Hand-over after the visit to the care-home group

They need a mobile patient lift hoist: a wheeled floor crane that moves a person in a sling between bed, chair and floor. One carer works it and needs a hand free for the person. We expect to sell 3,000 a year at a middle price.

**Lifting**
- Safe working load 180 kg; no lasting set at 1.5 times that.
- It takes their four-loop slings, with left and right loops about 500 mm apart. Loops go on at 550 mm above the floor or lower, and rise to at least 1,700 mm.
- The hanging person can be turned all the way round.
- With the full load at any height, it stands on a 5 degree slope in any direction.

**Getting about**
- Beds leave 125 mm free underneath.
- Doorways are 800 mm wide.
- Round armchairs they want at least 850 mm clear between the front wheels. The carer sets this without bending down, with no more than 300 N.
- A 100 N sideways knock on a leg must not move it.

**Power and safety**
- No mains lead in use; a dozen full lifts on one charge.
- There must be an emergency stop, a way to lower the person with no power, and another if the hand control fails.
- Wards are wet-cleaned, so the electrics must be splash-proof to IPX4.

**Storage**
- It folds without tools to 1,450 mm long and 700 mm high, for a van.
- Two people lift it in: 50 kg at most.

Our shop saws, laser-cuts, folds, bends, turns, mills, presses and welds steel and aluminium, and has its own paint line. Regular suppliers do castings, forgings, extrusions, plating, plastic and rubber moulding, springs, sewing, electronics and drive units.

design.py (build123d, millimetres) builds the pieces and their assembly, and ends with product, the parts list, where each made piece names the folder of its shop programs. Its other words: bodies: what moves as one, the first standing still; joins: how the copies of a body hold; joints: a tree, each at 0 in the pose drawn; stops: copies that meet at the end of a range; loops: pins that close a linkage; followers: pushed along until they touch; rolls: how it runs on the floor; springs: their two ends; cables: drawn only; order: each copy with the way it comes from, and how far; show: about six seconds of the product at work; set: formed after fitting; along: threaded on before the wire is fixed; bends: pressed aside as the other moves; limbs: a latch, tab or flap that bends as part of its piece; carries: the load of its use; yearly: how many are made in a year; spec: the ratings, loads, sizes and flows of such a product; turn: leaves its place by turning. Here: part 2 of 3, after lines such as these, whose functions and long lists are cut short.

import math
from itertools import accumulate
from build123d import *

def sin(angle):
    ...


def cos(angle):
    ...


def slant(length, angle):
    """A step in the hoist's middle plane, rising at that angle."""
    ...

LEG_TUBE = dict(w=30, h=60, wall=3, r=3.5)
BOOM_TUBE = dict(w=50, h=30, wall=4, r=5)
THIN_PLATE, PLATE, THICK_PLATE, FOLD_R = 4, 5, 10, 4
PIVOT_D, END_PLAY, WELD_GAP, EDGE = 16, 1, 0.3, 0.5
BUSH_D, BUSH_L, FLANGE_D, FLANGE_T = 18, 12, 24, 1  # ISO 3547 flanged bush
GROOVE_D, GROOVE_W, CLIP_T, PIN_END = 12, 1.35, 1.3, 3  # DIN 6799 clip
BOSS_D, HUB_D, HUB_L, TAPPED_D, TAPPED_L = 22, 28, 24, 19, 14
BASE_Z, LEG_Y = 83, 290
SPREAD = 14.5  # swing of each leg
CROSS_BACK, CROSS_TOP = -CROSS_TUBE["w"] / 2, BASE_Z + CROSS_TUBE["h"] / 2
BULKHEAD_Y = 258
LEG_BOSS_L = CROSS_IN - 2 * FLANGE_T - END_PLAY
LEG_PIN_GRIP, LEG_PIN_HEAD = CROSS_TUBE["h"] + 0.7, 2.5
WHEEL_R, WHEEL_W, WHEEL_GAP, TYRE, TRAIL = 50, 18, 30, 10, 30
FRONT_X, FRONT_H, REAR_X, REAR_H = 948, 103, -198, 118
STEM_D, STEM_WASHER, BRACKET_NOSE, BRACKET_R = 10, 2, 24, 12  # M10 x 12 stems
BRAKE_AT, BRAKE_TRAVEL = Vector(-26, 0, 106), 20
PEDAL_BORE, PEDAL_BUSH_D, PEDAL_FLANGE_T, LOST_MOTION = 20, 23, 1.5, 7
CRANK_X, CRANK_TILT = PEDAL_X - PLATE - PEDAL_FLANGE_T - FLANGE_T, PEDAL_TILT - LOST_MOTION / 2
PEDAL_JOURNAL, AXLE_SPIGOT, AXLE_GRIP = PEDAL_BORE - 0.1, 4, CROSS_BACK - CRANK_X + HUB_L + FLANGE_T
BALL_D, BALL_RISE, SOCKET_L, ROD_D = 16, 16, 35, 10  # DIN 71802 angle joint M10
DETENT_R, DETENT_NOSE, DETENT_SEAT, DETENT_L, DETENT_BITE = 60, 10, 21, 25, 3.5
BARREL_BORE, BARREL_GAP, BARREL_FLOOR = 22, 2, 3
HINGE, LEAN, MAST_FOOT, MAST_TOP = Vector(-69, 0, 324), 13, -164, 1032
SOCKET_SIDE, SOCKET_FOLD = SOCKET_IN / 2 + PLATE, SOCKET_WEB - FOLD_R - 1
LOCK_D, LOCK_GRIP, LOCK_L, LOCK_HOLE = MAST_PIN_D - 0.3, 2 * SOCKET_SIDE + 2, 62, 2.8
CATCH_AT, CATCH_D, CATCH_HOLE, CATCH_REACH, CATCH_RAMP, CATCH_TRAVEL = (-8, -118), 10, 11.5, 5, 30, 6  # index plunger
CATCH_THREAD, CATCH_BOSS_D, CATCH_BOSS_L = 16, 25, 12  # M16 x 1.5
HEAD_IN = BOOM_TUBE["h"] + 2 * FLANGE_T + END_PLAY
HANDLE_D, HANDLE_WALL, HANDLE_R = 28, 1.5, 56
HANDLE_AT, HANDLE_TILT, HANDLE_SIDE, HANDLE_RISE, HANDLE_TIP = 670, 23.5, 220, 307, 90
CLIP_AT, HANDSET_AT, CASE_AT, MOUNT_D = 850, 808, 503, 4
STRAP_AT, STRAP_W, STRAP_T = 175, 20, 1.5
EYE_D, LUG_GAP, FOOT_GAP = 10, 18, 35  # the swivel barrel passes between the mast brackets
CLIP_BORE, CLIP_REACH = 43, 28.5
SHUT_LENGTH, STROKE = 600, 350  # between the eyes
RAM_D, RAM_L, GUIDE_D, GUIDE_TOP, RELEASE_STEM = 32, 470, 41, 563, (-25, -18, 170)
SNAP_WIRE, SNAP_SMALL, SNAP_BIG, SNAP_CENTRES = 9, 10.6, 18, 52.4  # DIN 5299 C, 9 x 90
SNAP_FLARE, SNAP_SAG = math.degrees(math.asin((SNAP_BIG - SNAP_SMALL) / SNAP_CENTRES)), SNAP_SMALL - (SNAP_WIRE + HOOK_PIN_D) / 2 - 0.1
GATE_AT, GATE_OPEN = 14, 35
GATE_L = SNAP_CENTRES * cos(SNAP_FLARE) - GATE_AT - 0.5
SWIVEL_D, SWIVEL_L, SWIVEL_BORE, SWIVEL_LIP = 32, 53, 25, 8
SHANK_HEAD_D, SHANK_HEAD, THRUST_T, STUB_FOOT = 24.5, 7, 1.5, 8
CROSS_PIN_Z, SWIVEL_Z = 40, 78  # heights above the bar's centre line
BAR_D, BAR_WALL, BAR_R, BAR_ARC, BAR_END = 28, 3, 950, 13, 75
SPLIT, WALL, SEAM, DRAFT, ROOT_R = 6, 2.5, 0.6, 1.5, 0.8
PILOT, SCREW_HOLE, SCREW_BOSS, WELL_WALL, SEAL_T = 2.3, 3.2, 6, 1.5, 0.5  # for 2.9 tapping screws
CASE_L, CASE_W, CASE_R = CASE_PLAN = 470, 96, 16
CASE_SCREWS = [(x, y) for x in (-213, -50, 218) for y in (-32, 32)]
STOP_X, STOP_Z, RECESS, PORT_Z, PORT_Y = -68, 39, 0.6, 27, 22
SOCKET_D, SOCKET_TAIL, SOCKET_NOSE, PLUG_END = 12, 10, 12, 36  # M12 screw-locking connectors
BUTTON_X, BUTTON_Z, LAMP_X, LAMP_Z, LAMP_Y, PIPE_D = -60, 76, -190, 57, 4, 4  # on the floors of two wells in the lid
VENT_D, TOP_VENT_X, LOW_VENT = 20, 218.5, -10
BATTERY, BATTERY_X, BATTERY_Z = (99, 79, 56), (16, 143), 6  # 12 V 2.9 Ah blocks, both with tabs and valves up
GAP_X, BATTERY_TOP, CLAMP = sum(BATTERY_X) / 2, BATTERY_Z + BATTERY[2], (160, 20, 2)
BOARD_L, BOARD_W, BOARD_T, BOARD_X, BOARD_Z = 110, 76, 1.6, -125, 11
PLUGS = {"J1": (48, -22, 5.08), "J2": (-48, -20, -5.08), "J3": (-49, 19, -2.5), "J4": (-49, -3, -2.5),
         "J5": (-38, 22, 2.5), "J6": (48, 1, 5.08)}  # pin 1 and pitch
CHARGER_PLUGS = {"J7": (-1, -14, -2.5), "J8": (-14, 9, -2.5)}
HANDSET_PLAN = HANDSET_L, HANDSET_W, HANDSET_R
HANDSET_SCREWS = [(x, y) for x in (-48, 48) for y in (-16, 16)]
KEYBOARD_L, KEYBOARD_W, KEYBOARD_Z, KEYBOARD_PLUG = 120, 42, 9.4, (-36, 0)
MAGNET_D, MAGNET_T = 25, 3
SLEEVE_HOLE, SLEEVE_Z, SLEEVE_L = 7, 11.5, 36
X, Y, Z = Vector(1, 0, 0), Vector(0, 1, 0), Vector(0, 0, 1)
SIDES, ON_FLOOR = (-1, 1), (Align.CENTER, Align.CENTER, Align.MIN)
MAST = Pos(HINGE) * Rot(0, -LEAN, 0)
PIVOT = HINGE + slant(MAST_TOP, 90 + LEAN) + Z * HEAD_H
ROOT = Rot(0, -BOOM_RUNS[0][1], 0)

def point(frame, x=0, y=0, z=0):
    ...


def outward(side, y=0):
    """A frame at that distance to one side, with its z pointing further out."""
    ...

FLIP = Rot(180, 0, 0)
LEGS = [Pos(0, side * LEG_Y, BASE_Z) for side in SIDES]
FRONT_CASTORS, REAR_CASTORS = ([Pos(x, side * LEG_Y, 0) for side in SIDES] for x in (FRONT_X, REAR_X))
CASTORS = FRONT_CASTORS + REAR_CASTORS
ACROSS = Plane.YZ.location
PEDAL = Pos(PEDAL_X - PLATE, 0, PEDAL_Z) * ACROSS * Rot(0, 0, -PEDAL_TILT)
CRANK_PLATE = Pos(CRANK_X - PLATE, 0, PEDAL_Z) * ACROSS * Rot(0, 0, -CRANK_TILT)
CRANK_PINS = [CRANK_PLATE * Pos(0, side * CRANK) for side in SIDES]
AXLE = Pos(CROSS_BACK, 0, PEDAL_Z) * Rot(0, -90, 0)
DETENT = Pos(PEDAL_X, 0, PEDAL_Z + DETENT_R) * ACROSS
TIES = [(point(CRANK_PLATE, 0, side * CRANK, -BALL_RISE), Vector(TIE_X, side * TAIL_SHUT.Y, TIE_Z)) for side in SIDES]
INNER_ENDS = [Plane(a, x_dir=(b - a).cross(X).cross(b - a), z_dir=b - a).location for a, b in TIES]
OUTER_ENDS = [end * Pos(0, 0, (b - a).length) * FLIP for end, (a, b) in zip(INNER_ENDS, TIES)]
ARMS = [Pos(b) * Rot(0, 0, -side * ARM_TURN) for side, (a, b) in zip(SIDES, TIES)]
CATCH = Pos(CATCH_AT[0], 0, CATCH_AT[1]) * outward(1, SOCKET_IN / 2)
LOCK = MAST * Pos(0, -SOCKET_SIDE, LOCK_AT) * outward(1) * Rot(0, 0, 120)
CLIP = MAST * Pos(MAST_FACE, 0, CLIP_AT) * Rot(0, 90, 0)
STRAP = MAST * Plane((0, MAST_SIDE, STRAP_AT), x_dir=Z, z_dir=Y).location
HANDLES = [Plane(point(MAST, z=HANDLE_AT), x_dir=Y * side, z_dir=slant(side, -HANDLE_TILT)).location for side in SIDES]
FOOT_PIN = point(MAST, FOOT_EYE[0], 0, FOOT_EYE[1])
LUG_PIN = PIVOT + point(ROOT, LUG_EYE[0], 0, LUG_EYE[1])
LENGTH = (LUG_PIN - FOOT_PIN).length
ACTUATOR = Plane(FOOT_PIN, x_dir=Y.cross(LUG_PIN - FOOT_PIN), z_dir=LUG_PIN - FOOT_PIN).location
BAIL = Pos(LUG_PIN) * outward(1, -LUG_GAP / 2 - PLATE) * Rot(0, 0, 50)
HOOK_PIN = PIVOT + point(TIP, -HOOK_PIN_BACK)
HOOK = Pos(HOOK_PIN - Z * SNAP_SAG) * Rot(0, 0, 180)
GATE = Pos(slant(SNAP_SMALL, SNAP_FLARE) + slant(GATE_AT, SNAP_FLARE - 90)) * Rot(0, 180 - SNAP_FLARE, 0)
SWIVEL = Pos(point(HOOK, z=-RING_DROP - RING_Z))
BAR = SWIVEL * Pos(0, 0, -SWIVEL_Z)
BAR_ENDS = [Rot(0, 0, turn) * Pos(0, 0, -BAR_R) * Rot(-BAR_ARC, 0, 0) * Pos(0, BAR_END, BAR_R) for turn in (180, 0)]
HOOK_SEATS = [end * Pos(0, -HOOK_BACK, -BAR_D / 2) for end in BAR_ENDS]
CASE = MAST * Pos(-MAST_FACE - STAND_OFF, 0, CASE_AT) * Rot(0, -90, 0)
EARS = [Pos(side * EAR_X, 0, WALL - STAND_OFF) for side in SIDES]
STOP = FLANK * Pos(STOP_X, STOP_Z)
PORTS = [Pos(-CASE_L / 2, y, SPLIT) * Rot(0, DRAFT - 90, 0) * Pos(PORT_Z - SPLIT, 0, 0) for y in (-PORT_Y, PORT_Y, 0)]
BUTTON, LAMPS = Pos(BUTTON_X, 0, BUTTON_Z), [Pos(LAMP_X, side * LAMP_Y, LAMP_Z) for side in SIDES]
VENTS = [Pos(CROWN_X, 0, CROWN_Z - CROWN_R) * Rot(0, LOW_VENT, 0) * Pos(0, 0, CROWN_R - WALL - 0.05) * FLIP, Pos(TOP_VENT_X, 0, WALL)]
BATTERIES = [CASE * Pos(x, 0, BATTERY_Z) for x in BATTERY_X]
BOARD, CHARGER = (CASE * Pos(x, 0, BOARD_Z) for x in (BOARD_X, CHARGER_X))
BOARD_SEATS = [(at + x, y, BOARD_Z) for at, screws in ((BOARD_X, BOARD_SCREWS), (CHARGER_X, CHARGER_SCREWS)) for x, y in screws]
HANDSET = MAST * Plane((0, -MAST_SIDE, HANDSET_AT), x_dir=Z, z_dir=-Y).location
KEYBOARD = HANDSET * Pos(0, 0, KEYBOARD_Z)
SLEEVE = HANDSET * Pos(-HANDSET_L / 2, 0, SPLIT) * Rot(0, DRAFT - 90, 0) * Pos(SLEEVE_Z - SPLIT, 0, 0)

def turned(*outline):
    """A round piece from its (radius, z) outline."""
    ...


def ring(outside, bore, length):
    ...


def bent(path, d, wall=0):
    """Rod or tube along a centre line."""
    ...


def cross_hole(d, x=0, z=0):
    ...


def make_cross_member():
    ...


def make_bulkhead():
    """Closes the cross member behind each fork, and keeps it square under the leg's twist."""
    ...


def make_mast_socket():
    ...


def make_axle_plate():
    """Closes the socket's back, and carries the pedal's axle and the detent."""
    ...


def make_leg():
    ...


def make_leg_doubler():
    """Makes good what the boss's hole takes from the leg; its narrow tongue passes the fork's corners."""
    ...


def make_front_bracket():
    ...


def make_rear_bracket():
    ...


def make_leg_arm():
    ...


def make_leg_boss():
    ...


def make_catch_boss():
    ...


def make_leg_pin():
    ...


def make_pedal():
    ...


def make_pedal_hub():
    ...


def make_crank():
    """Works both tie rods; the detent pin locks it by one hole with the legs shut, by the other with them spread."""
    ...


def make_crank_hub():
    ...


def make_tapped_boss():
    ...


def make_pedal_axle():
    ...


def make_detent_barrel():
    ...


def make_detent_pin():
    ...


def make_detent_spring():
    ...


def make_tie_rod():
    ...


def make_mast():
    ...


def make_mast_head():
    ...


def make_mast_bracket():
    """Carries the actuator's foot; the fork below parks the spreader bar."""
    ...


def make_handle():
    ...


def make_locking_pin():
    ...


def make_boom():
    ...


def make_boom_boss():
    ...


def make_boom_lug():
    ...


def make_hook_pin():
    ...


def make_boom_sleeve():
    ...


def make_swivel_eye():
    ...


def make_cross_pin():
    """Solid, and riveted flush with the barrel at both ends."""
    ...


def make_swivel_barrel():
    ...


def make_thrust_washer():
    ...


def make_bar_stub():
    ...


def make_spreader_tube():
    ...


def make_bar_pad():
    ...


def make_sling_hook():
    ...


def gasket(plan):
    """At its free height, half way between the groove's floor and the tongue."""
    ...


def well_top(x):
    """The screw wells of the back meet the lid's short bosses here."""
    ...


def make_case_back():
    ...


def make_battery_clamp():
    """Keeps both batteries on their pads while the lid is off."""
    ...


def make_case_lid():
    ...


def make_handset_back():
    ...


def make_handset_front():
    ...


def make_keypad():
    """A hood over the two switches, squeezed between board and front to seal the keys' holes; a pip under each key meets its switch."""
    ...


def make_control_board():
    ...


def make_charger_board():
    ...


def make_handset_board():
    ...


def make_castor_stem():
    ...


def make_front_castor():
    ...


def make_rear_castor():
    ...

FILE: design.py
def make_brake_tab():
    with BuildPart() as piece:
        with BuildSketch(Plane.XZ) as side:
            Polygon((4, -4), (4, 4), (-30, 4), (-66, -3), (-66, -8), (-30, -4), align=None)
            fillet(side.vertices(), 2)
        extrude(amount=WHEEL_GAP / 2 - 1, both=True)
        Box(16, 10.4, 10, mode=Mode.SUBTRACT)
        Cylinder(2, 12, rotation=(90, 0, 0))
    return piece.part


def make_wheel_pair():
    inner, outer, rim = WHEEL_GAP / 2, WHEEL_GAP / 2 + WHEEL_W, WHEEL_R - TYRE
    half = [(5, inner), (rim, inner), (rim, outer - 1), (14, outer + 1), (13, outer), (12, outer + 1), (0, outer + 1)]
    return turned(*[(r, -z) for r, z in reversed(half)], *half)

def make_tyre():
    with BuildPart() as piece:
        add(ring(2 * WHEEL_R, 2 * (WHEEL_R - TYRE), WHEEL_W - 1))
        fillet(piece.edges().filter_by(GeomType.CIRCLE).group_by(SortBy.RADIUS)[-1], 4)
    return piece.part


def actuator_eye(way, gap):
    with BuildPart() as eye:
        with BuildSketch(Plane.XZ):
            with Locations((0, way * 15)):
                SlotCenterToCenter(30, 25, rotation=90)
            Circle(EYE_D / 2, mode=Mode.SUBTRACT)
        extrude(amount=(gap - END_PLAY) / 2, both=True)
    return eye.part


def make_actuator():
    r, bore, bottom = GUIDE_D / 2, RAM_D / 2 + 0.05, SHUT_LENGTH - RAM_L
    with BuildPart() as piece:
        with Locations((-10, 0, 97)):  # gear housing
            Box(90, 60, 160)
        fillet(piece.edges().filter_by(Axis.Z), 12)
        fillet(piece.edges().group_by(Axis.Z)[-1], 8)
        add(Pos(-6, 0, 62) * outward(1, 15) * turned((0, 0), (39, 0), (38, 112), (35, 118), (29, 120), (0, 120)))  # motor
        add(turned((0, 170), (23, 170), (23, 238), (25, 238), (25, 240), (r, 242), (r, GUIDE_TOP - 45), (r + 1.5, GUIDE_TOP - 43),
                   (r + 1.5, GUIDE_TOP - 2), (r, GUIDE_TOP), (0, GUIDE_TOP)))
        add(actuator_eye(1, FOOT_GAP))
        with Locations(RELEASE_STEM):
            Box(10.2, 6.2, 40, mode=Mode.SUBTRACT)
        add(turned((0, bottom), (bore + 2, bottom), (bore + 2, bottom + STROKE + 30), (bore, bottom + STROKE + 30),
                   (bore, GUIDE_TOP), (0, GUIDE_TOP)), mode=Mode.SUBTRACT)
    return piece.part


def make_actuator_rod():
    r = RAM_D / 2
    with BuildPart() as piece:
        add(turned((0, -RAM_L), (r + 2, -RAM_L), (r + 2, 30 - RAM_L), (r, 30 - RAM_L), (r, -29), (r - 1, -28), (0, -28)))
        add(actuator_eye(-1, LUG_GAP))
    return piece.part


def make_release_lever():
    with BuildPart() as piece:
        with BuildSketch(Plane.XZ.offset(14)) as side:
            Polygon((-35, 177), (4, 177), (4, 233), (-19, 233), (-35, 229), (-35, 214), (-15, 214), (-15, 202), (-35, 194), align=None)
            fillet(side.vertices(), 3)
        extrude(amount=16)
        Cylinder(23, 2 * GUIDE_TOP, mode=Mode.SUBTRACT)
        with Locations(RELEASE_STEM):
            Box(10, 6, 40)
    return piece.part


def make_snap_hook():
    with BuildLine(Plane.XZ) as path:
        big = CenterArc((0, -SNAP_CENTRES), SNAP_BIG, SNAP_FLARE, -180 - 2 * SNAP_FLARE)
        small = CenterArc((0, 0), SNAP_SMALL, 180 - SNAP_FLARE, 2 * SNAP_FLARE - 180)
        Line(big @ 1, small @ 0)
        PolarLine(small @ 1, GATE_AT, SNAP_FLARE - 90)
    with BuildPart() as piece:
        add(bent(path.wire(), SNAP_WIRE))
        add(GATE * cross_hole(SNAP_WIRE + 0.2), mode=Mode.SUBTRACT)
    return piece.part


def make_snap_gate():
    with BuildPart() as piece:
        Cylinder(4, GATE_L, align=ON_FLOOR)
        Cylinder(SNAP_WIRE / 2, SNAP_WIRE, rotation=(90, 0, 0))
    return piece.part


def make_bail():
    with BuildLine(Plane.XZ) as path:
        leg = Line((-4, -4), (27, -4))
        JernArc(leg @ 0, (-1, 0), 6, 90)
        loop = JernArc(leg @ 1, (1, 0), 17, 180)
        Line(loop @ 1, (0, 30))
    return bent(path.wire(), 2.5)


def make_bail_pin():
    r = EYE_D / 2 - 0.05
    with BuildPart() as piece:
        add(turned((0, -8), (7, -8), (8, -7), (8, 0), (r, 0), (r, 42), (r - 1.5, 45), (0, 45)))
        add(make_bail(), mode=Mode.SUBTRACT)
    return piece.part


def make_r_clip():
    with BuildLine() as path:
        leg = Line((0, -14), (0, 26))
        eye = JernArc(leg @ 1, (0, 1), 6, -210)
        back = PolarLine(eye @ 1, 13, -120)
        waist = JernArc(back @ 1, back % 1, 4, 75)
        JernArc(waist @ 1, waist % 1, 7.2, -90)
    return bent(path.wire(), 2.5)


def make_catch():
    with BuildPart() as piece:
        Cylinder(CATCH_THREAD / 2, CATCH_BOSS_L, align=ON_FLOOR)
        add(Pos(0, 0, CATCH_BOSS_L) * hexagon(19, 7))
        Hole(CATCH_D / 2 + 0.05)
        add(Pos(0, 0, 8) * ring(13, CATCH_D, 2 + CATCH_TRAVEL), mode=Mode.SUBTRACT)
    return piece.part


def make_catch_knob():
    """The rising mast pushes the pin back by its ramp; the pin's full side holds the load if the locking pin is forgotten."""
    r = CATCH_D / 2
    with BuildPart() as piece:
        add(turned((0, -CATCH_REACH), (r, -CATCH_REACH), (r, 8), (6.4, 8), (6.4, 10), (r, 10),
                   (r, 20), (7, 20), (7, 25), (11, 27), (11, 31), (0, 32)))
        split(bisect_by=Plane((-r, 0, -EDGE), z_dir=slant(1, 90 - CATCH_RAMP)))
    return piece.part


def make_bar_strap():
    """It lies doubled on the mast; opened, it goes round the parked bar and back onto itself."""
    with BuildPart() as piece:
        with BuildSketch(Plane.XZ):
            with BuildLine():
                under = Line((-10, STRAP_T / 2), (150, STRAP_T / 2))
                fold = JernArc(under @ 1, (1, 0), STRAP_T, 180)
                PolarLine(fold @ 1, 135, 180)
            trace(line_width=STRAP_T)
        extrude(amount=STRAP_W / 2, both=True)
        Hole(MOUNT_D / 2 + 0.25)
    return piece.part


def make_actuator_clip():
    with BuildPart() as piece:
        with BuildSketch(Plane.YZ):
            with Locations((0, CLIP_REACH)):
                Circle(CLIP_BORE / 2 + 4)
                Circle(CLIP_BORE / 2, mode=Mode.SUBTRACT)
            with Locations((0, CLIP_REACH + 24)):
                Rectangle(2 * CLIP_BORE, 20, mode=Mode.SUBTRACT)
        extrude(amount=6, both=True)
        add(turned((0, 0), (15, 0), (15, 3), (11, 7), (0, 7)))
        with Locations((0, 0, 12)):
            CounterBoreHole(MOUNT_D / 2 + 0.25, 4.5, 9)
    return piece.part


def make_battery():
    with BuildPart() as piece:
        with BuildSketch():
            RectangleRounded(*BATTERY[:2], 3)
        extrude(amount=BATTERY[2])
        with Locations([(BATTERY[0] / 2 + 3, side * 28, 45) for side in SIDES]):  # 4.8 mm tabs
            Box(6, 4.8, 0.8)
    return piece.part


def make_battery_pad():
    with BuildPart() as piece:
        Box(98, 78, 5, align=ON_FLOOR)
    return piece.part


def make_stop_switch():
    with BuildPart() as piece:
        add(turned((0, -30), (7.5, -30), (7.5, -13), (8, -13), (8, 0), (11, 0), (11, 7), (4.05, 7), (4.05, 0), (5.1, 0), (5.1, -6), (0, -6)))
        with Locations((-3, 0, -33), (3, 0, -33)):  # 4.8 mm tabs
            Box(0.8, 4.8, 6)
    return piece.part


def make_stop_button():
    with BuildPart() as piece:
        add(turned((0, -2), (5, -2), (5, 0), (4, 0), (4, 11), (16, 11), (16, 21), (0, 21)))
        fillet(piece.edges().sort_by(Axis.Z)[-1], 5)
    return piece.part

def make_cable_sleeve():
    """Moulded on the cable; its barb snaps through the wall, and its neck is 0.7 tight there."""
    neck = (SLEEVE_HOLE + 0.7) / 2
    return turned((0, -WALL - 3), (3, -WALL - 3), (4.8, -WALL - 1), (4.8, -WALL - 0.2), (neck, -WALL - 0.2),
                  (neck, 0), (5, 0), (3, SLEEVE_L), (0, SLEEVE_L))


def make_ball_socket():
    with BuildPart() as piece:
        Sphere(12)
        Cylinder(8, SOCKET_L, align=ON_FLOOR)
        Sphere(BALL_D / 2 + 0.05, mode=Mode.SUBTRACT)
        add(Solid.make_cone(5, 11, 13, Plane.YZ), mode=Mode.SUBTRACT)
        with Locations((0, 0, SOCKET_L)):
            Hole(ROD_D / 2, 18)
    return piece.part


def make_ball_stud():
    with BuildPart() as piece:
        Cylinder(ROD_D / 2, BALL_RISE + 20, align=ON_FLOOR)
        add(Pos(0, 0, BALL_RISE) * FLIP * hexagon(13, 3.5))
        Sphere(BALL_D / 2)
    return piece.part


def tube_plug(d, wall):
    bore = d / 2 - wall
    ribs = [corner for z in (-14, -10, -6) for corner in ((bore - 0.5, z), (bore + 0.3, z + 2), (bore + 0.3, z + 3))]
    return turned((0, 0), (bore - 2, 0), (bore - 2, -14), *ribs, (bore - 0.5, -2), (bore - 0.5, 0), (d / 2, 0), (d / 2, 2), (d / 2 - 3, 4), (0, 4.5))


# Standard parts
def hexagon(flats, height):
    with BuildPart() as piece:
        with BuildSketch():
            RegularPolygon(flats / 2, 6, major_radius=False)
        extrude(amount=height)
    return piece.part


def nut(d, flats, height, collar=0):
    with BuildPart() as piece:
        add(hexagon(flats, height))
        Cylinder(flats / 2 - 0.5, height + collar, align=ON_FLOOR)
        Hole(d / 2)
    return piece.part


def pan_screw(d, length, head, height, tip=0.6):
    return turned((0, -length), (d / 2 - min(tip, 1.15), -length), (d / 2, tip - length), (d / 2, 0),
                  (head / 2, 0), (head / 2, height / 2), (head * 0.3, height), (0, height))

def shoulder_screw(d, length, thread, thread_l, head, height):
    r = d / 2 - 0.02
    with BuildPart() as piece:
        add(turned((0, -length - thread_l), (thread / 2, -length - thread_l), (thread / 2, -length), (r, -length), (r, 0),
                   (head / 2, 0), (head / 2, height - 1), (head / 2 - 1, height), (0, height)))
        add(Pos(0, 0, height / 2) * hexagon(d / 2, height), mode=Mode.SUBTRACT)
    return piece.part


def make_nut_cap():
    with BuildPart() as piece:
        Cylinder(12.5, 17, align=ON_FLOOR)
        fillet(piece.edges().sort_by(Axis.Z)[-1], 4)
        Cylinder(8.8, 15.5, align=ON_FLOOR, mode=Mode.SUBTRACT)  # it grips a nut's corners, or a shoulder screw's head
    return piece.part


def flanged_bush(bore, seat, length, flange):
    """ISO 3547: 0.06 tight in its H7 seat."""
    r, t = seat / 2 + 0.03, (seat - bore) / 2
    return turned((bore / 2, t - length), (r, t - length), (r, 0), (flange / 2, 0), (flange / 2, t), (bore / 2, t))


def make_e_clip():
    with BuildPart() as piece:
        with BuildSketch():
            Circle(11.5)
            Circle(GROOVE_D / 2, mode=Mode.SUBTRACT)
            Rectangle(12, 10.2, align=(Align.MIN, Align.CENTER), mode=Mode.SUBTRACT)
        extrude(amount=CLIP_T)
    return piece.part


def make_socket():
    r = SOCKET_D / 2
    with BuildPart() as piece:
        add(turned((0, -SOCKET_TAIL), (r, -SOCKET_TAIL), (r, SOCKET_NOSE), (0, SOCKET_NOSE)))
        add(hexagon(15, 3.5))
    return piece.part


def make_plug():
    r = SOCKET_D / 2
    return turned((0, SOCKET_NOSE), (r, SOCKET_NOSE), (r, 4), (8, 4), (8, 16), (6.5, 17), (6.5, 26), (4, PLUG_END), (0, PLUG_END))


def make_light_pipe():
    r, foot = PIPE_D / 2, BOARD_Z + BOARD_T + 2 - LAMP_Z
    return turned((0, foot), (r, foot), (r, 0), (r + 0.8, 0), (r + 0.8, 0.6), (r - 0.5, 1.4), (0, 1.6))


def make_charging_socket():
    return turned((0, -13), (3.25, -13), (3.25, -8), (4, -8), (4, 0), (5, 0), (5, 2), (2.8, 2), (2.8, -7), (0, -7))


def make_lowering_button():
    with BuildPart() as piece:
        add(turned((0, -12), (4, -12), (4, 0), (6, 0), (5.5, 2), (3, 2), (3, 4), (0, 4.5)))
        with Locations((-2, 0, -14), (2, 0, -14)):
            Box(0.5, 2, 4)
    return piece.part


def copies(piece, places):
    return [place * piece for place in places]


if __name__ == "__main__":
    head = HEAD_IN / 2 + THIN_PLATE
    cheeks = lambda gap, t: [Pos(0, side * (gap + t) / 2, 0) * Plane.XZ.location for side in SIDES]
    crank_hub = CRANK_PLATE * Pos(0, 0, PLATE) * FLIP
    foot = Pos(FOOT_PIN) * outward(-1, FOOT_GAP / 2 + THIN_PLATE + 2)
    bush, pedal_bush = flanged_bush(PIVOT_D, BUSH_D, BUSH_L, FLANGE_D), flanged_bush(PEDAL_BORE, PEDAL_BUSH_D, 11.5, 30)
    e_clip, cap, locknut, thin_nut = make_e_clip(), make_nut_cap(), nut(10, 16, 8.4, 3), nut(10, 16, 5)
    screw, mount_screw = pan_screw(2.9, 9.5, 5.5, 2.4, 2.3), pan_screw(MOUNT_D, 8, 8, 3.1)
    socket, stud, stem, wheels, tyre = make_ball_socket(), make_ball_stud(), make_castor_stem(), make_wheel_pair(), make_tyre()
    case_seats = [CASE * Pos(x, y, well_top(x) - WELL_WALL) * FLIP for x, y in CASE_SCREWS]
    handset_seats = [HANDSET * Pos(x, y, KEYBOARD_Z - WELL_WALL) * FLIP for x, y in HANDSET_SCREWS]
    mounts = [STRAP * Pos(0, 0, STRAP_T), *[CASE * ear for ear in EARS]]
    axles = [at * Pos(-TRAIL, 0, WHEEL_R) for at in CASTORS]
    assembly = Compound(children=[
        Pos(0, 0, BASE_Z) * make_cross_member(),  # Cross member-1
        *copies(make_bulkhead(), [Pos(0, 0, BASE_Z) * outward(side, BULKHEAD_Y) for side in SIDES]),  # Bulkhead
        MAST * make_mast_socket(),  # Mast socket-1
        MAST * CATCH * make_catch_boss(),  # Catch boss-1
        AXLE * make_axle_plate(),  # Axle plate-1
        AXLE * make_pedal_axle(),  # Pedal axle-1
        DETENT * Pos(0, 0, BARREL_GAP) * make_detent_barrel(),  # Detent barrel-1
        DETENT * Pos(0, 0, DETENT_L) * make_detent_spring(),  # Detent spring-1
        DETENT * make_detent_pin(),  # Detent pin-1
        *copies(make_leg(), LEGS),  # Leg
        *copies(make_front_bracket(), [at * Pos(0, 0, FRONT_H) for at in FRONT_CASTORS]),  # Front bracket
        *copies(make_rear_bracket(), [at * Pos(0, 0, REAR_H) * Rot(0, 0, 180) for at in REAR_CASTORS]),  # Rear bracket
        *copies(make_leg_arm(), [arm * Pos(X * (BALL_RISE + THICK_PLATE / 2)) * Rot(0, 0, turn) * ACROSS for arm, turn in zip(ARMS, (180, 0))]),  # Leg arm
        *copies(make_leg_boss(), [leg * Pos(0, 0, -LEG_BOSS_L / 2) for leg in LEGS]),  # Leg boss
        *copies(make_leg_doubler(), [leg * Rot(turn, 0, 0) * Pos(0, 0, LEG_TUBE["h"] / 2) for leg in LEGS for turn in (0, 180)]),  # Leg doubler
        *copies(bush, [leg * Rot(turn, 0, 0) * Pos(0, 0, LEG_BOSS_L / 2) for leg in LEGS for turn in (0, 180)]),  # Bush
        *copies(make_leg_pin(), [leg * Pos(0, 0, CROSS_TOP - BASE_Z) * FLIP for leg in LEGS]),  # Leg pin
        *copies(e_clip, [leg * Pos(0, 0, CROSS_TOP - BASE_Z - LEG_PIN_GRIP) * FLIP for leg in LEGS] + [AXLE * Pos(0, 0, AXLE_GRIP)]),  # Circlip
        *copies(ring(21, 10.7, STEM_WASHER), [at * Pos(0, 0, h) * FLIP for at, h in zip(CASTORS, (FRONT_H, FRONT_H, REAR_H, REAR_H))]),  # Lock washer
        *copies(stem, [at * Pos(0, 0, FRONT_H) for at in FRONT_CASTORS]),  # Front stem
        *copies(make_front_castor(), FRONT_CASTORS),  # Front castor
        *copies(wheels, [axle * outward(1) for axle in axles[:2]]),  # Front wheels
        *copies(tyre, [axle * outward(side, WHEEL_GAP / 2) for axle in axles[:2] for side in SIDES]),  # Front tyre
        *copies(stem, [at * Pos(0, 0, REAR_H) for at in REAR_CASTORS]),  # Rear stem
        *copies(make_rear_castor(), REAR_CASTORS),  # Rear castor
        *copies(wheels, [axle * outward(1) for axle in axles[2:]]),  # Rear wheels
        *copies(tyre, [axle * outward(side, WHEEL_GAP / 2) for axle in axles[2:] for side in SIDES]),  # Rear tyre
        *copies(make_brake_tab(), [at * Pos(BRAKE_AT) for at in REAR_CASTORS]),  # Brake tab
        PEDAL * make_pedal(),  # Pedal-1
        PEDAL * make_pedal_hub(),  # Pedal hub-1
        *copies(pedal_bush, [PEDAL * FLIP, PEDAL * Pos(0, 0, HUB_L)]),  # Pedal bush
        CRANK_PLATE * make_crank(),  # Crank-1
        crank_hub * make_crank_hub(),  # Crank hub-1
        *copies(make_tapped_boss(), CRANK_PINS),  # Tapped boss
        *copies(bush, [crank_hub * FLIP, crank_hub * Pos(0, 0, HUB_L)]),  # Bush
        *copies(make_tie_rod(), [end * Pos(0, 0, (b - a).length / 2) for end, (a, b) in zip(INNER_ENDS, TIES)]),  # Tie rod
        *copies(socket, INNER_ENDS),  # Inner joint
        *copies(socket, OUTER_ENDS),  # Outer joint
        *copies(stud, [Pos(a) * ACROSS for a, b in TIES]),  # Inner stud
        *copies(stud, [arm * ACROSS for arm in ARMS]),  # Outer stud
        *copies(thin_nut, [end * Pos(0, 0, SOCKET_L) for end in INNER_ENDS]),  # Inner jam nut
        *copies(thin_nut, [end * Pos(0, 0, SOCKET_L) for end in OUTER_ENDS]),  # Outer jam nut
        *copies(thin_nut, [arm * Pos(X * (BALL_RISE + THICK_PLATE)) * ACROSS for arm in ARMS]),  # Stud nut
        *copies(thin_nut, [pin * Pos(0, 0, TAPPED_L) for pin in CRANK_PINS]),  # Stud nut
        MAST * make_mast(),  # Mast-1
        Pos(PIVOT) * Rot(0, 0, 180) * make_mast_head(),  # Mast head-1
        *copies(make_mast_bracket(), [MAST * cheek for cheek in cheeks(FOOT_GAP, THIN_PLATE)]),  # Mast bracket
        *copies(make_handle(), HANDLES),  # Handle
        *copies(tube_plug(HANDLE_D, HANDLE_WALL), [at * Pos(HANDLE_TIP, HANDLE_RISE, 0) * Rot(0, -90, 0) for at in HANDLES]),  # Handle plug
        MAST * outward(-1, SOCKET_SIDE + 2.5) * shoulder_screw(12, 55, 10, 16, 18, 9),  # Hinge screw-1
        *copies(ring(24, 13, 2.5), [MAST * outward(side, SOCKET_SIDE) for side in SIDES]),  # Hinge washer
        MAST * outward(1, SOCKET_SIDE + 2.5) * locknut,  # Locknut-1
        MAST * outward(1, SOCKET_SIDE + 2.5) * cap,  # Nut cap-1
        LOCK * make_locking_pin(),  # Locking pin-1
        LOCK * Pos(0, 0, LOCK_GRIP) * make_r_clip(),  # R clip-1
        MAST * CATCH * make_catch(),  # Catch-1
        MAST * CATCH * make_catch_knob(),  # Catch knob-1
        CLIP * make_actuator_clip(),  # Actuator clip-1
        CLIP * Pos(0, 0, 3) * mount_screw,  # Mounting screw-1
        STRAP * make_bar_strap(),  # Bar strap-1
        Pos(PIVOT) * make_boom(),  # Boom-1
        Pos(PIVOT) * outward(1, -BOOM_TUBE["h"] / 2) * make_boom_boss(),  # Boom boss-1
        *copies(make_boom_lug(), [Pos(PIVOT) * ROOT * cheek for cheek in cheeks(LUG_GAP, PLATE)]),  # Boom lug
        Pos(HOOK_PIN) * outward(1) * make_hook_pin(),  # Hook pin-1
        *copies(bush, [Pos(PIVOT) * outward(side, BOOM_TUBE["h"] / 2) for side in SIDES]),  # Bush
        Pos(PIVOT) * outward(1, -HEAD_IN / 2) * make_boom_sleeve(),  # Boom sleeve-1
        Pos(PIVOT) * outward(-1, head) * shoulder_screw(12, 40, 10, 16, 18, 9),  # Boom bolt-1
        Pos(PIVOT) * outward(1, head) * locknut,  # Locknut-2
        *copies(cap, [Pos(PIVOT) * outward(side, head) for side in SIDES]),  # Nut cap
        ACTUATOR * make_actuator(),  # Actuator-1
        ACTUATOR * Pos(0, 0, LENGTH) * make_actuator_rod(),  # Actuator rod-1
        ACTUATOR * make_release_lever(),  # Release lever-1
        foot * shoulder_screw(10, 45, 8, 13, 16, 7),  # Foot screw-1
        foot * FLIP * ring(20, 10.5, 2),  # Foot washer-1
        foot * FLIP * Pos(0, 0, 45) * nut(8, 13, 6.8, 2.4),  # Foot nut-1
        BAIL * make_bail_pin(),  # Bail pin-1
        BAIL * make_bail(),  # Bail-1
        HOOK * make_snap_hook(),  # Snap hook-1
        HOOK * GATE * make_snap_gate(),  # Snap gate-1
        SWIVEL * make_swivel_eye(),  # Swivel eye-1
        SWIVEL * Pos(0, 0, -SWIVEL_LIP - THRUST_T) * make_thrust_washer(),  # Thrust washer-1
        SWIVEL * make_swivel_barrel(),  # Swivel barrel-1
        BAR * Pos(0, 0, CROSS_PIN_Z) * outward(1) * make_cross_pin(),  # Cross pin-1
        BAR * make_bar_stub(),  # Bar stub-1
        BAR * make_spreader_tube(),  # Spreader tube-1
        BAR * make_bar_pad(),  # Bar pad-1
        *copies(make_sling_hook(), [BAR * seat for seat in HOOK_SEATS]),  # Sling hook
        *copies(tube_plug(BAR_D, BAR_WALL), [BAR * end * outward(1) for end in BAR_ENDS]),  # Bar plug
        CASE * make_case_back(),  # Case back-1
        CASE * gasket(CASE_PLAN),  # Case gasket-1
        *copies(ring(9, 4.3, 0.8), mounts),  # Mounting washer
        *copies(mount_screw, [seat * Pos(0, 0, 0.8) for seat in mounts]),  # Mounting screw
        *copies(make_battery(), BATTERIES),  # Battery
        *copies(make_battery_pad(), [CASE * Pos(x, 0, WALL) for x in BATTERY_X]),  # Battery pad
        CASE * Pos(GAP_X, 0, BATTERY_TOP) * make_battery_clamp(),  # Battery clamp-1
        CASE * Pos(GAP_X, 0, BATTERY_TOP + CLAMP[2]) * screw,  # Clamp screw-1
        BOARD * make_control_board(),  # Control board-1
        CHARGER * make_charger_board(),  # Charger board-1
        *copies(screw, [CASE * Pos(x, y, z + BOARD_T) for x, y, z in BOARD_SEATS]),  # Board screw
        CASE * make_case_lid(),  # Case lid-1
        *copies(Cylinder(VENT_D / 2, 0.3, align=ON_FLOOR), [CASE * vent for vent in VENTS]),  # Vent membrane
        *copies(make_light_pipe(), [CASE * lamp for lamp in LAMPS]),  # Light pipe
        *copies(ring(6, SCREW_HOLE, SEAL_T), case_seats + handset_seats),  # Screw washer
        *copies(screw, [seat * Pos(0, 0, SEAL_T) for seat in case_seats]),  # Case screw
        CASE * STOP * make_stop_switch(),  # Stop switch-1
        CASE * STOP * make_stop_button(),  # Stop button-1
        CASE * STOP * FLIP * Pos(0, 0, WALL - RECESS) * nut(16, 19, 4),  # Stop nut-1
        CASE * PORTS[0] * make_socket(),  # Motor socket-1

        CASE * PORTS[0] * make_plug(),  # Motor plug-1
        CASE * PORTS[1] * make_socket(),  # Handset socket-1
        CASE * PORTS[1] * make_plug(),  # Handset plug-1
        *copies(nut(SOCKET_D, 15, 4), [CASE * port * FLIP * Pos(0, 0, WALL) for port in PORTS[:2]]),  # Socket nut
        CASE * PORTS[2] * make_charging_socket(),  # Charging socket-1
        CASE * BUTTON * make_lowering_button(),  # Lowering button-1
        *copies(nut(8, 13, 4), [CASE * at * FLIP * Pos(0, 0, WALL) for at in (PORTS[2], BUTTON)]),  # Panel nut
        HANDSET * make_handset_back(),  # Handset back-1
        HANDSET * gasket(HANDSET_PLAN),  # Handset gasket-1
        HANDSET * Cylinder(MAGNET_D / 2, MAGNET_T, align=ON_FLOOR),  # Magnet-1
        KEYBOARD * make_handset_board(),  # Handset board-1
        KEYBOARD * Pos(0, 0, BOARD_T) * make_keypad(),  # Keypad-1
        SLEEVE * make_cable_sleeve(),  # Cable sleeve-1
        HANDSET * make_handset_front(),  # Handset front-1

        *copies(screw, [seat * Pos(0, 0, SEAL_T) for seat in handset_seats]),  # Handset screw
    ])


# The product
def names(piece, *numbers):
    return [f"{piece}-{n}" for n in numbers]


def numbered(n, *pieces):
    return [f"{piece}-{n}" for piece in pieces]


def made(material, finish, *pieces):
    return {piece: {"folder": piece.lower().replace(" ", "_"), "material": material, "finish": finish} for piece in pieces}


def unit(name, material, finish, grams, **more):
    return {"bought": name, "material": material, "finish": finish, "grams": grams, **more}


def thread(d, pitch, start, end, male=True):
    return [{"male": male, "d": d, "pitch": pitch, "from": [0, 0, start], "to": [0, 0, end]}]


def joint(name, kind, on, moves, at, axis, travel=None, **more):
    return {"name": name, "type": kind, "on": on, "moves": moves, "at": at, "axis": axis, **({"range": travel} if travel else {}), **more}


def put(what, way=None, travel=40, **more):
    return {"put": [what] if isinstance(what, str) else what, **({"from": way, "travel": travel} if way else {}), **more}


def group(name, *steps):
    return {"group": name, "steps": steps}


def along(frame, x=0, y=0, z=0):
    return point(frame, x, y, z) - frame.position


def boom_swing(length):
    """How far the boom has risen when the actuator has that length."""
    a, b = (LUG_PIN - PIVOT).length, (FOOT_PIN - PIVOT).length
    opening = [math.degrees(math.acos((a * a + b * b - c * c) / (2 * a * b))) for c in (length, LENGTH)]
    return opening[0] - opening[1]


def lead(d, finish, *points, end=None):
    """A wire through these points on the mast, and on to an end on another body."""
    ways = [(b - a).normalized() for a, b in zip((points[0], *points), (*points[1:], points[-1]))]
    return {"d": d, "finish": finish, "through": [["mast", p, way] for p, way in zip(points, ways)] + ([end] if end else [])}


def pad(plug, pin, above=0):
    x, y, pitch = (PLUGS | CHARGER_PLUGS)[plug]
    return point(BOARD if plug in PLUGS else CHARGER, x, y + pitch * (pin - 1), BOARD_T + above)


def over_battery(y):
    return [*[point(CASE, x, y, BATTERY_TOP + 3) for x in (GAP_X - 10, 50, 10, -35)], point(CASE, -48, y, 45), point(CASE, -58, y, 20)]


def coil(path, turns, r):
    """Four points a turn round that centre line."""
    spots = [(k / (4 * turns), 90 * k) for k in range(4 * turns + 1)]
    return [path @ t + (Y * cos(a) + Y.cross(path % t) * sin(a)) * r for t, a in spots]


S355, BRIGHT, TURNING = "structural steel S355", "zinc steel", "steel C45"
DARK, LIGHT, BLACK, IVORY, SLATE, RED = "#3f5558 paint", "#cdd4d3 paint", "#232b2c plastic", "#e3e8df plastic", "#718d8f plastic", "#d81428 plastic"
RAM = f"linear actuator 24 V 8 A, 12 kN, {STROKE} mm stroke, with brake, limit and anti-trap switches, safety nut and emergency release"
CASTOR = {"Front": "twin-wheel castor 100 mm, M10 x 12 stem, 110 kg", "Rear": "braked twin-wheel castor 100 mm, M10 x 12 stem, 110 kg"}
ANGLE_JOINT = {"Inner": "angle joint DIN 71802 CS16 M10", "Outer": "angle joint DIN 71802 CS16 M10, left-hand socket"}
SNAP, PIPE_PIN = "alloy-steel snap hook 9 x 90, form DIN 5299 C", "hardened wire-lock pin 10 x 45"
PLUNGER = "index plunger M16 x 1.5 with locking patch; hardened pin 10, bevelled and kept from turning"
CONNECTOR = {"Motor": "2-pole 12 A, IP67, screw-locking M12", "Handset": "4-pole 2 A, IP67, screw-locking M12"}
STOP_UNIT = "emergency stop switch 16 mm, twist release, 24 V 10 A, IP65 with panel seal"
CORNERS = [(end, n, f"{side} {end.lower()}", at)
           for end, places in (("Front", FRONT_CASTORS), ("Rear", REAR_CASTORS)) for n, side, at in zip((1, 2), ("right", "left"), places)]
HANDS = list(zip((1, 2), ("right", "left"), SIDES))
BACK, UP = along(MAST, -1), along(MAST, z=1)
LIFT = [SHUT_LENGTH - LENGTH, SHUT_LENGTH + STROKE - LENGTH]
SWING = [boom_swing(LENGTH + travel) for travel in LIFT]
HANG = Spline(point(MAST, 5, -34, 605), point(MAST, -8, -36, 430), point(MAST, -15, -36, 270), (-172, -36, 420), (-178, -34, 295),
              (-150, -8, 240), (-130, 20, 300), (-140, 22, 420), point(CASE * PORTS[1], z=50))
TAB, LOAD = BATTERY[0] / 2 + 6, 180 * 9.81
GATE_ASIDE = {"Snap gate-1": slant(2 * GATE_L * sin(GATE_OPEN / 2), GATE_OPEN / 2 - SNAP_FLARE)}  # as far as its tip swings
LOWEST, HIGHEST = ((HOOK_PIN - PIVOT).rotate(Axis.Y, -angle).Z for angle in SWING)
MOMENT = LOAD * (HIGHEST - LOWEST) / math.radians(SWING[1] - SWING[0])  # the full load's mean moment on the boom over one lift

product = {
    "name": "Mobile patient hoist, 180 kg",
    "yearly": 3000,
    "pieces": {
        **made(S355, DARK, "Cross member", "Bulkhead", "Mast socket", "Axle plate", "Leg", "Front bracket", "Rear bracket", "Leg arm", "Leg boss",
               "Leg doubler", "Pedal", "Pedal hub", "Crank", "Crank hub", "Tapped boss", "Catch boss", "Pedal axle", "Detent barrel"),
        **made(S355, LIGHT, "Mast", "Mast head", "Mast bracket", "Handle", "Boom", "Boom boss", "Boom lug", "Hook pin"),
        **made(S355, "chrome", "Spreader tube", "Bar stub", "Sling hook"),
        **made(TURNING, "chrome", "Swivel eye", "Swivel barrel"),
        **made(TURNING, BRIGHT, "Boom sleeve", "Tie rod", "Detent pin"),
        "Cross pin": {"folder": "cross_pin", "material": "stainless steel 304", "finish": "stainless steel", "set": True},
        **made("galvanised steel DX51D", BRIGHT, "Battery clamp"),
        **made("phosphor bronze", "bronze", "Thrust washer"),
        **made("bolt steel 23MnB4", BRIGHT, "Leg pin"),
        **made(TURNING, DARK, "Locking pin"),
        **made("spring steel", "blackened steel", "Detent spring"),
        **made("foam", SLATE, "Bar pad"),
        **made("PC-ABS V0", IVORY, "Case back", "Case lid"),
        **made("PC-ABS V0", SLATE, "Handset back", "Handset front"),
        **made("silicone", "white plastic", "Keypad"),
        **made("FR4", "green plastic", "Control board", "Charger board", "Handset board"),
        **{f"{end} stem": unit(name, "steel", BRIGHT, 70, threads=thread(STEM_D, 1.5, -STEM_WASHER, THICK_PLATE)) for end, name in CASTOR.items()},
        **{f"{end} castor": unit(name, "PA6-GF30", "#c9d0cf plastic", 170) for end, name in CASTOR.items()},
        **{f"{end} wheels": unit(name, "PA6-GF30", "#b4c0bc plastic", 160) for end, name in CASTOR.items()},
        **{f"{end} tyre": unit(name, "TPU", "#4f6664 plastic", 50) for end, name in CASTOR.items()},
        "Brake tab": unit(CASTOR["Rear"], "PA6-GF30", "#4f6664 plastic", 15),
        **{f"{end} joint": unit(name, "steel", BRIGHT, 65, threads=thread(ROD_D, 1.5, SOCKET_L, SOCKET_L - 18, False))
           for end, name in ANGLE_JOINT.items()},
        **{f"{end} stud": unit(name, "hardened steel", BRIGHT, 35, threads=thread(ROD_D, 1.5, BALL_RISE, BALL_RISE + 20))
           for end, name in ANGLE_JOINT.items()},
        **{name: {"bought": "ISO4035 M10"} for name in ("Inner jam nut", "Stud nut")},
        "Outer jam nut": unit("thin nut M10, left-hand", "steel", BRIGHT, 6, threads=thread(ROD_D, 1.5, 0, 5, False)),
        "Bush": unit("flanged PTFE-lined bush 16 x 18 x 12", "bronze", "dark grey paint", 6),
        "Pedal bush": unit("flanged PTFE-lined bush 20 x 23 x 11.5", "bronze", "dark grey paint", 11),
        "Lock washer": unit("wedge-lock washer pair M10, 10.7 x 21 x 2", "stainless steel 316", "stainless steel", 4),
        "Circlip": {"bought": "DIN6799 12"},
        "Locknut": {"bought": "ISO7040 M10"},
        "Foot nut": {"bought": "ISO7040 M8"},
        "Hinge washer": {"bought": "ISO7089 M12"},
        "Foot washer": {"bought": "ISO7089 M10"},
        "Hinge screw": unit("shoulder screw ISO 7379 12 x 55 M10, class 12.9", "alloy steel 42CrMo4", BRIGHT, 75, threads=thread(10, 1.5, -55, -71)),
        "Boom bolt": unit("shoulder screw ISO 7379 12 x 40 M10, class 12.9", "alloy steel 42CrMo4", BRIGHT, 60, threads=thread(10, 1.5, -40, -56)),
        "Foot screw": unit("shoulder screw ISO 7379 10 x 45 M8, class 12.9", "alloy steel 42CrMo4", BRIGHT, 43, threads=thread(8, 1.25, -45, -58)),
        "Mounting screw": unit("pan screw ISO 7045 M4 x 8 with nylon locking patch", "steel", BRIGHT, 1.8, threads=thread(MOUNT_D, 0.7, 0, -8)),
        "Mounting washer": {"bought": "NYLON M4"},
        "Screw washer": unit("nylon washer DIN 433 M3", "PA6", "white plastic", 0.012),
        "Case gasket": unit("soft closed-cell EPDM sponge strip 2 x 3, joined to a ring", "foam", BLACK, 1),
        "Handset gasket": unit("soft closed-cell EPDM sponge strip 2 x 3, joined to a small ring", "foam", BLACK, 0.3),
        "Vent membrane": unit(f"self-adhesive acoustic vent membrane {VENT_D} mm", "PET", "white plastic", 0.1, flexible=True),
        "Light pipe": unit(f"rigid light pipe {PIPE_D} mm with domed head", "PC", "clear", 0.7),
        **{name: {"bought": "TAPPING 2.9x9.5"} for name in ("Board screw", "Clamp screw", "Case screw", "Handset screw")},
        "Nut cap": unit("nut cap M10", "TPE", BLACK, 3),
        "Handle plug": unit("ribbed tube plug 28 x 1.5", "TPE", BLACK, 4),
        "Bar plug": unit("ribbed tube plug 28 x 3", "TPE", "#4f6664 plastic", 4),
        "R clip": unit("R-clip DIN 11024 2.5", "spring steel", BRIGHT, 4, flexible=True),
        "Catch": unit(PLUNGER, "steel", BRIGHT, 22, threads=thread(CATCH_THREAD, 1.5, CATCH_BOSS_L, 0)),
        "Catch knob": unit(PLUNGER, "hardened steel", BLACK, 22),
        "Bar strap": unit(f"hook-and-loop strap {STRAP_W} x 300 with eyelet", "fabric", BLACK, 4, flexible=True),
        "Actuator clip": unit(f"pipe clip {CLIP_BORE} mm", "acetal (POM)", BLACK, 11),
        "Actuator": unit(RAM, "aluminium", IVORY, 3400),
        "Actuator rod": unit(RAM, "stainless steel 304", "stainless steel", 900),
        "Release lever": unit(RAM, "PA6", RED, 15),
        "Bail pin": unit(PIPE_PIN, "alloy steel 42CrMo4", BRIGHT, 38),
        "Bail": unit(PIPE_PIN, "spring steel", BRIGHT, 4, flexible=True),
        "Snap hook": unit(SNAP, "alloy steel 42CrMo4", "chrome", 72),
        "Snap gate": unit(SNAP, "alloy steel 42CrMo4", "chrome", 22),
        "Battery": unit("sealed lead-acid battery 12 V 2.9 Ah", "ABS", BLACK, 1100),
        "Battery pad": unit("soft polyurethane foam pad 98 x 78 x 5", "foam", BLACK, 3),
        "Stop switch": unit(STOP_UNIT, "PA6", IVORY, 14, threads=thread(16, 1, 0, -13)),
        "Stop button": unit(STOP_UNIT, "PA6", RED, 6),
        "Stop nut": unit("panel nut M16x1", "brass", "nickel", 3, threads=thread(16, 1, 0, 4, False)),
        **{f"{lead_to} socket": unit(f"panel socket {kind}, with panel seal", "PA6", IVORY, 5,
                                     threads=thread(SOCKET_D, 1.5, 0, -SOCKET_TAIL) + thread(SOCKET_D, 1, 3.5, SOCKET_NOSE))
           for lead_to, kind in CONNECTOR.items()},
        **{f"{lead_to} plug": unit(f"moulded cable plug {kind}", "PA6", IVORY, 7, threads=thread(SOCKET_D, 1, 4, SOCKET_NOSE, False))
           for lead_to, kind in CONNECTOR.items()},
        "Socket nut": unit("locknut M12x1.5", "PA6", IVORY, 1, threads=thread(SOCKET_D, 1.5, 0, 4, False)),
        "Charging socket": unit("sealed DC jack 5.5 x 2.1, 48 V 3 A, IP67 with panel seal", "brass", "nickel", 3, threads=thread(8, 1, 0, -8)),
        "Panel nut": {"bought": "ISO4035 M8x1"},
        "Lowering button": unit("sealed push button 8 mm, 24 V 1 A", "brass", BLACK, 4, threads=thread(8, 1, 0, -12)),
        "Magnet": {"bought": f"MAGNET {MAGNET_D}x{MAGNET_T}"},
        "Cable sleeve": unit("strain relief sleeve of the coiled cable", "TPE", BLACK, 3),
    },
    "bodies": {
        "base": ["Cross member-1"],
        **{f"{hand} leg": numbered(n, "Leg", "Front bracket", "Rear bracket", "Leg arm", "Leg boss", "Front stem", "Rear stem",
                                   "Outer stud", "Stud nut") + names("Bush", 2 * n - 1, 2 * n) + names("Lock washer", n, n + 2)
           + names("Leg doubler", 2 * n - 1, 2 * n)
           for n, hand, side in HANDS},
        **{f"{corner} castor": [f"{end} castor-{n}"] for end, n, corner, at in CORNERS},
        **{f"{corner} wheels": [f"{end} wheels-{n}", *names(f"{end} tyre", 2 * n - 1, 2 * n)] for end, n, corner, at in CORNERS},
        **{f"{hand} brake": [f"Brake tab-{n}"] for n, hand, side in HANDS},
        "pedal": ["Pedal-1", "Pedal hub-1", *names("Pedal bush", 1, 2)],
        "crank": ["Crank-1", "Crank hub-1", *names("Tapped boss", 1, 2), *names("Bush", 5, 6), *names("Inner stud", 1, 2), *names("Stud nut", 3, 4)],
        **{f"{hand} tie": numbered(n, "Tie rod", "Inner joint", "Outer joint", "Inner jam nut", "Outer jam nut") for n, hand, side in HANDS},
        "detent": ["Detent pin-1"],
        "R clip": ["R clip-1"],
        "locking pin": ["Locking pin-1"],
        "catch": ["Catch knob-1"],
        "mast": [*numbered(1, "Mast", "Mast head", "Actuator clip", "Bar strap", "Boom sleeve", "Boom bolt", "Foot screw", "Foot washer", "Foot nut",
                           "Case back", "Case gasket", "Case lid", "Battery clamp", "Clamp screw", "Control board", "Charger board", "Stop switch",
                           "Stop nut", "Motor socket", "Motor plug", "Handset socket", "Handset plug", "Charging socket", "Lowering button",
                           "Handset back", "Handset gasket", "Handset front", "Handset board", "Keypad", "Magnet", "Cable sleeve"),
                 *[f"{piece}-{n}" for piece in ("Mast bracket", "Handle", "Handle plug", "Battery", "Battery pad", "Vent membrane",
                                                "Light pipe", "Socket nut", "Panel nut") for n in (1, 2)],
                 *[f"{piece}-{n}" for piece in ("Mounting screw", "Handset screw") for n in range(1, 5)],
                 *[f"{piece}-{n}" for piece in ("Board screw", "Case screw") for n in range(1, 7)],
                 *names("Screw washer", *range(1, 11)), *names("Mounting washer", 1, 2, 3), *names("Nut cap", 2, 3), "Locknut-2"],
        "stop button": ["Stop button-1"],
        "boom": ["Boom-1", "Boom boss-1", "Hook pin-1", *names("Boom lug", 1, 2), *names("Bush", 7, 8)],
        "actuator": ["Actuator-1"],
        "release": ["Release lever-1"],
        "rod": ["Actuator rod-1", "Bail pin-1", "Bail-1"],
        "hook": ["Snap hook-1", "Swivel eye-1", "Thrust washer-1"],
        "gate": ["Snap gate-1"],
        "bar": [*numbered(1, "Swivel barrel", "Cross pin", "Bar stub", "Spreader tube", "Bar pad"),
                *names("Sling hook", 1, 2), *names("Bar plug", 1, 2)],
    },
    "joins": [  # welds are MIG, on the spreader bar TIG
        *[[piece, "Cross member-1", "weld"] for piece in ["Mast socket-1", *names("Bulkhead", 1, 2)]],
        *[[piece, "Axle plate-1", "weld"] for piece in numbered(1, "Mast socket", "Pedal axle", "Detent barrel")],
        ["Catch boss-1", "Mast socket-1", "weld"],
        *[[piece, f"Leg-{n}", "weld"] for n in (1, 2) for piece in numbered(n, "Front bracket", "Rear bracket", "Leg arm", "Leg boss")],
        *[[f"Leg arm-{n}", f"Rear bracket-{n}", "weld"] for n in (1, 2)],
        *[[doubler, piece, "weld"] for n in (1, 2) for doubler in names("Leg doubler", 2 * n - 1, 2 * n) for piece in numbered(n, "Leg", "Leg boss")],
        ["Pedal hub-1", "Pedal-1", "weld"],
        *[[piece, "Crank-1", "weld"] for piece in ["Crank hub-1", *names("Tapped boss", 1, 2)]],
        *[[piece, "Mast-1", "weld"] for piece in ["Mast head-1", *names("Mast bracket", 1, 2), *names("Handle", 1, 2)]],
        *[[piece, "Boom-1", "weld"] for piece in ["Boom boss-1", "Hook pin-1", *names("Boom lug", 1, 2)]],
        *[[piece, "Spreader tube-1", "weld"] for piece in ["Bar stub-1", *names("Sling hook", 1, 2)]],
        *[[f"Bush-{2 * k + n}", seat, "press"] for k, seat in enumerate(["Leg boss-1", "Leg boss-2", "Crank hub-1", "Boom boss-1"]) for n in (1, 2)],
        *[[f"Pedal bush-{n}", "Pedal hub-1", "press"] for n in (1, 2)],
        *[[f"Circlip-{n}", pin, "snap"] for n, pin in enumerate(["Leg pin-1", "Leg pin-2", "Pedal axle-1"], 1)],
        *[[f"Nut cap-{n}", under, "press"] for n, under in enumerate(["Locknut-1", "Boom bolt-1", "Locknut-2"], 1)],
        *[[f"Handle plug-{n}", f"Handle-{n}", "press"] for n in (1, 2)],
        *[[f"Bar plug-{n}", "Spreader tube-1", "press"] for n in (1, 2)],
        *[["Bar pad-1", core, "overmould"] for core in ("Spreader tube-1", "Bar stub-1")],
        *[["Cross pin-1", piece, "stake"] for piece in numbered(1, "Swivel barrel", "Bar stub")],
        ["Swivel eye-1", "Snap hook-1", "linked"],
        *[[piece, "Case lid-1", "glue"] for piece in ["Vent membrane-1", *names("Light pipe", 1, 2)]],
        ["Vent membrane-2", "Case back-1", "glue"],
        ["Cable sleeve-1", "Handset front-1", "snap"],
        ["Magnet-1", "Handset back-1", "glue"],
        ["Magnet-1", "Mast-1", "magnet"],
    ],
    "joints": [
        joint("spread", "hinge", "base", "crank", CRANK_PLATE.position, X, [0, 2 * CRANK_TILT], after={"pedal": LOST_MOTION},
              holds_by=["Detent pin-1", "Crank-1"]),
        joint("pedal", "hinge", "crank", "pedal", PEDAL.position, X, [0, LOST_MOTION], holds_by=["Detent pin-1", "Pedal-1"]),
        joint("detent", "slide", "base", "detent", DETENT.position, X, [0, (DETENT_SEAT - DETENT_NOSE) / 2]),
        *[joint(f"{hand} leg", "hinge", "base", f"{hand} leg", LEGS[n - 1].position, Z * side, [0, SPREAD]) for n, hand, side in HANDS],
        *[joint(f"{hand} tie", "ball", "crank", f"{hand} tie", TIES[n - 1][0], X, {"tilt": [-18, 18], "lean": [-18, 18], "turn": [-60, 60]})
          for n, hand, side in HANDS],
        *[joint(f"{corner} swivel", "hinge", f"{corner.split()[0]} leg", f"{corner} castor", point(at, z=90), Z) for end, n, corner, at in CORNERS],
        *[joint(f"{corner} wheels", "hinge", f"{corner} castor", f"{corner} wheels", point(at, -TRAIL, 0, WHEEL_R), Y)
          for end, n, corner, at in CORNERS],
        *[joint(f"{hand} brake", "hinge", f"{hand} rear castor", f"{hand} brake", point(REAR_CASTORS[n - 1], *BRAKE_AT), -Y, [0, BRAKE_TRAVEL],
                holds_by=numbered(n, "Brake tab", "Rear castor")) for n, hand, side in HANDS],
        joint("locking pin", "slide", "base", "locking pin", LOCK.position, -Y, [0, LOCK_L + 10], comes_out=True, after={"R clip": 30}),
        joint("R clip", "slide", "base", "R clip", point(LOCK, z=LOCK_GRIP), along(LOCK, y=1), [0, 30],
              comes_out=True, holds_by=["R clip-1", "Locking pin-1"]),
        joint("catch", "slide", "base", "catch", point(MAST * CATCH), Y, [0, CATCH_TRAVEL], holds_by=["Catch knob-1", "Catch-1"]),
        joint("fold", "hinge", "base", "mast", HINGE, Y, [0, 90], after={"locking pin": LOCK_L + 10, "catch": CATCH_TRAVEL},
              holds_by=["Locking pin-1", "Mast-1"]),
        joint("stop", "slide", "mast", "stop button", point(CASE * STOP), along(CASE * STOP, z=-1),
              [0, 4], holds_by=["Stop button-1", "Stop switch-1"]),
        joint("actuator", "hinge", "mast", "actuator", FOOT_PIN, -Y, [-2, 15]),
        joint("lift", "slide", "actuator", "rod", point(ACTUATOR, z=GUIDE_TOP), along(ACTUATOR, z=1),
              LIFT, holds_by=["Actuator rod-1", "Actuator-1"]),
        joint("release", "slide", "actuator", "release", point(ACTUATOR, *RELEASE_STEM), along(ACTUATOR, z=1),
              [0, 5], holds_by=["Release lever-1", "Actuator-1"]),
        joint("boom", "hinge", "mast", "boom", PIVOT, -Y, [-80, SWING[1]]),
        joint("hook", "hinge", "boom", "hook", HOOK_PIN, Y, [SWING[0] - 15, SWING[1] + 10], slack=True),
        joint("gate", "hinge", "hook", "gate", point(HOOK * GATE), -Y, [0, GATE_OPEN], holds_by=["Snap gate-1", "Snap hook-1"]),
        joint("bar", "hinge", "hook", "bar", SWIVEL.position, Z),
    ],

    "loops": [
        {"between": ["rod", "boom"], "at": LUG_PIN, "axis": Y},
        *[{"between": [f"{hand} tie", f"{hand} leg"], "type": "ball", "at": TIES[n - 1][1], "axis": X} for n, hand, side in HANDS],
    ],
    "stops": [
        *[{"joint": "lift", "at": end, "between": ["Actuator rod-1", "Actuator-1"]} for end in LIFT],
        *[{"joint": "pedal", "at": end, "between": ["Pedal-1", "Tapped boss-2"]} for end in (0, LOST_MOTION)],
        *[{"joint": "spread", "at": end, "between": ["Leg-1", "Cross member-1"]} for end in (0, 2 * CRANK_TILT)],
        *[{"joint": "fold", "at": end, "between": ["Mast-1", "Mast socket-1"]} for end in (0, 90)],
    ],
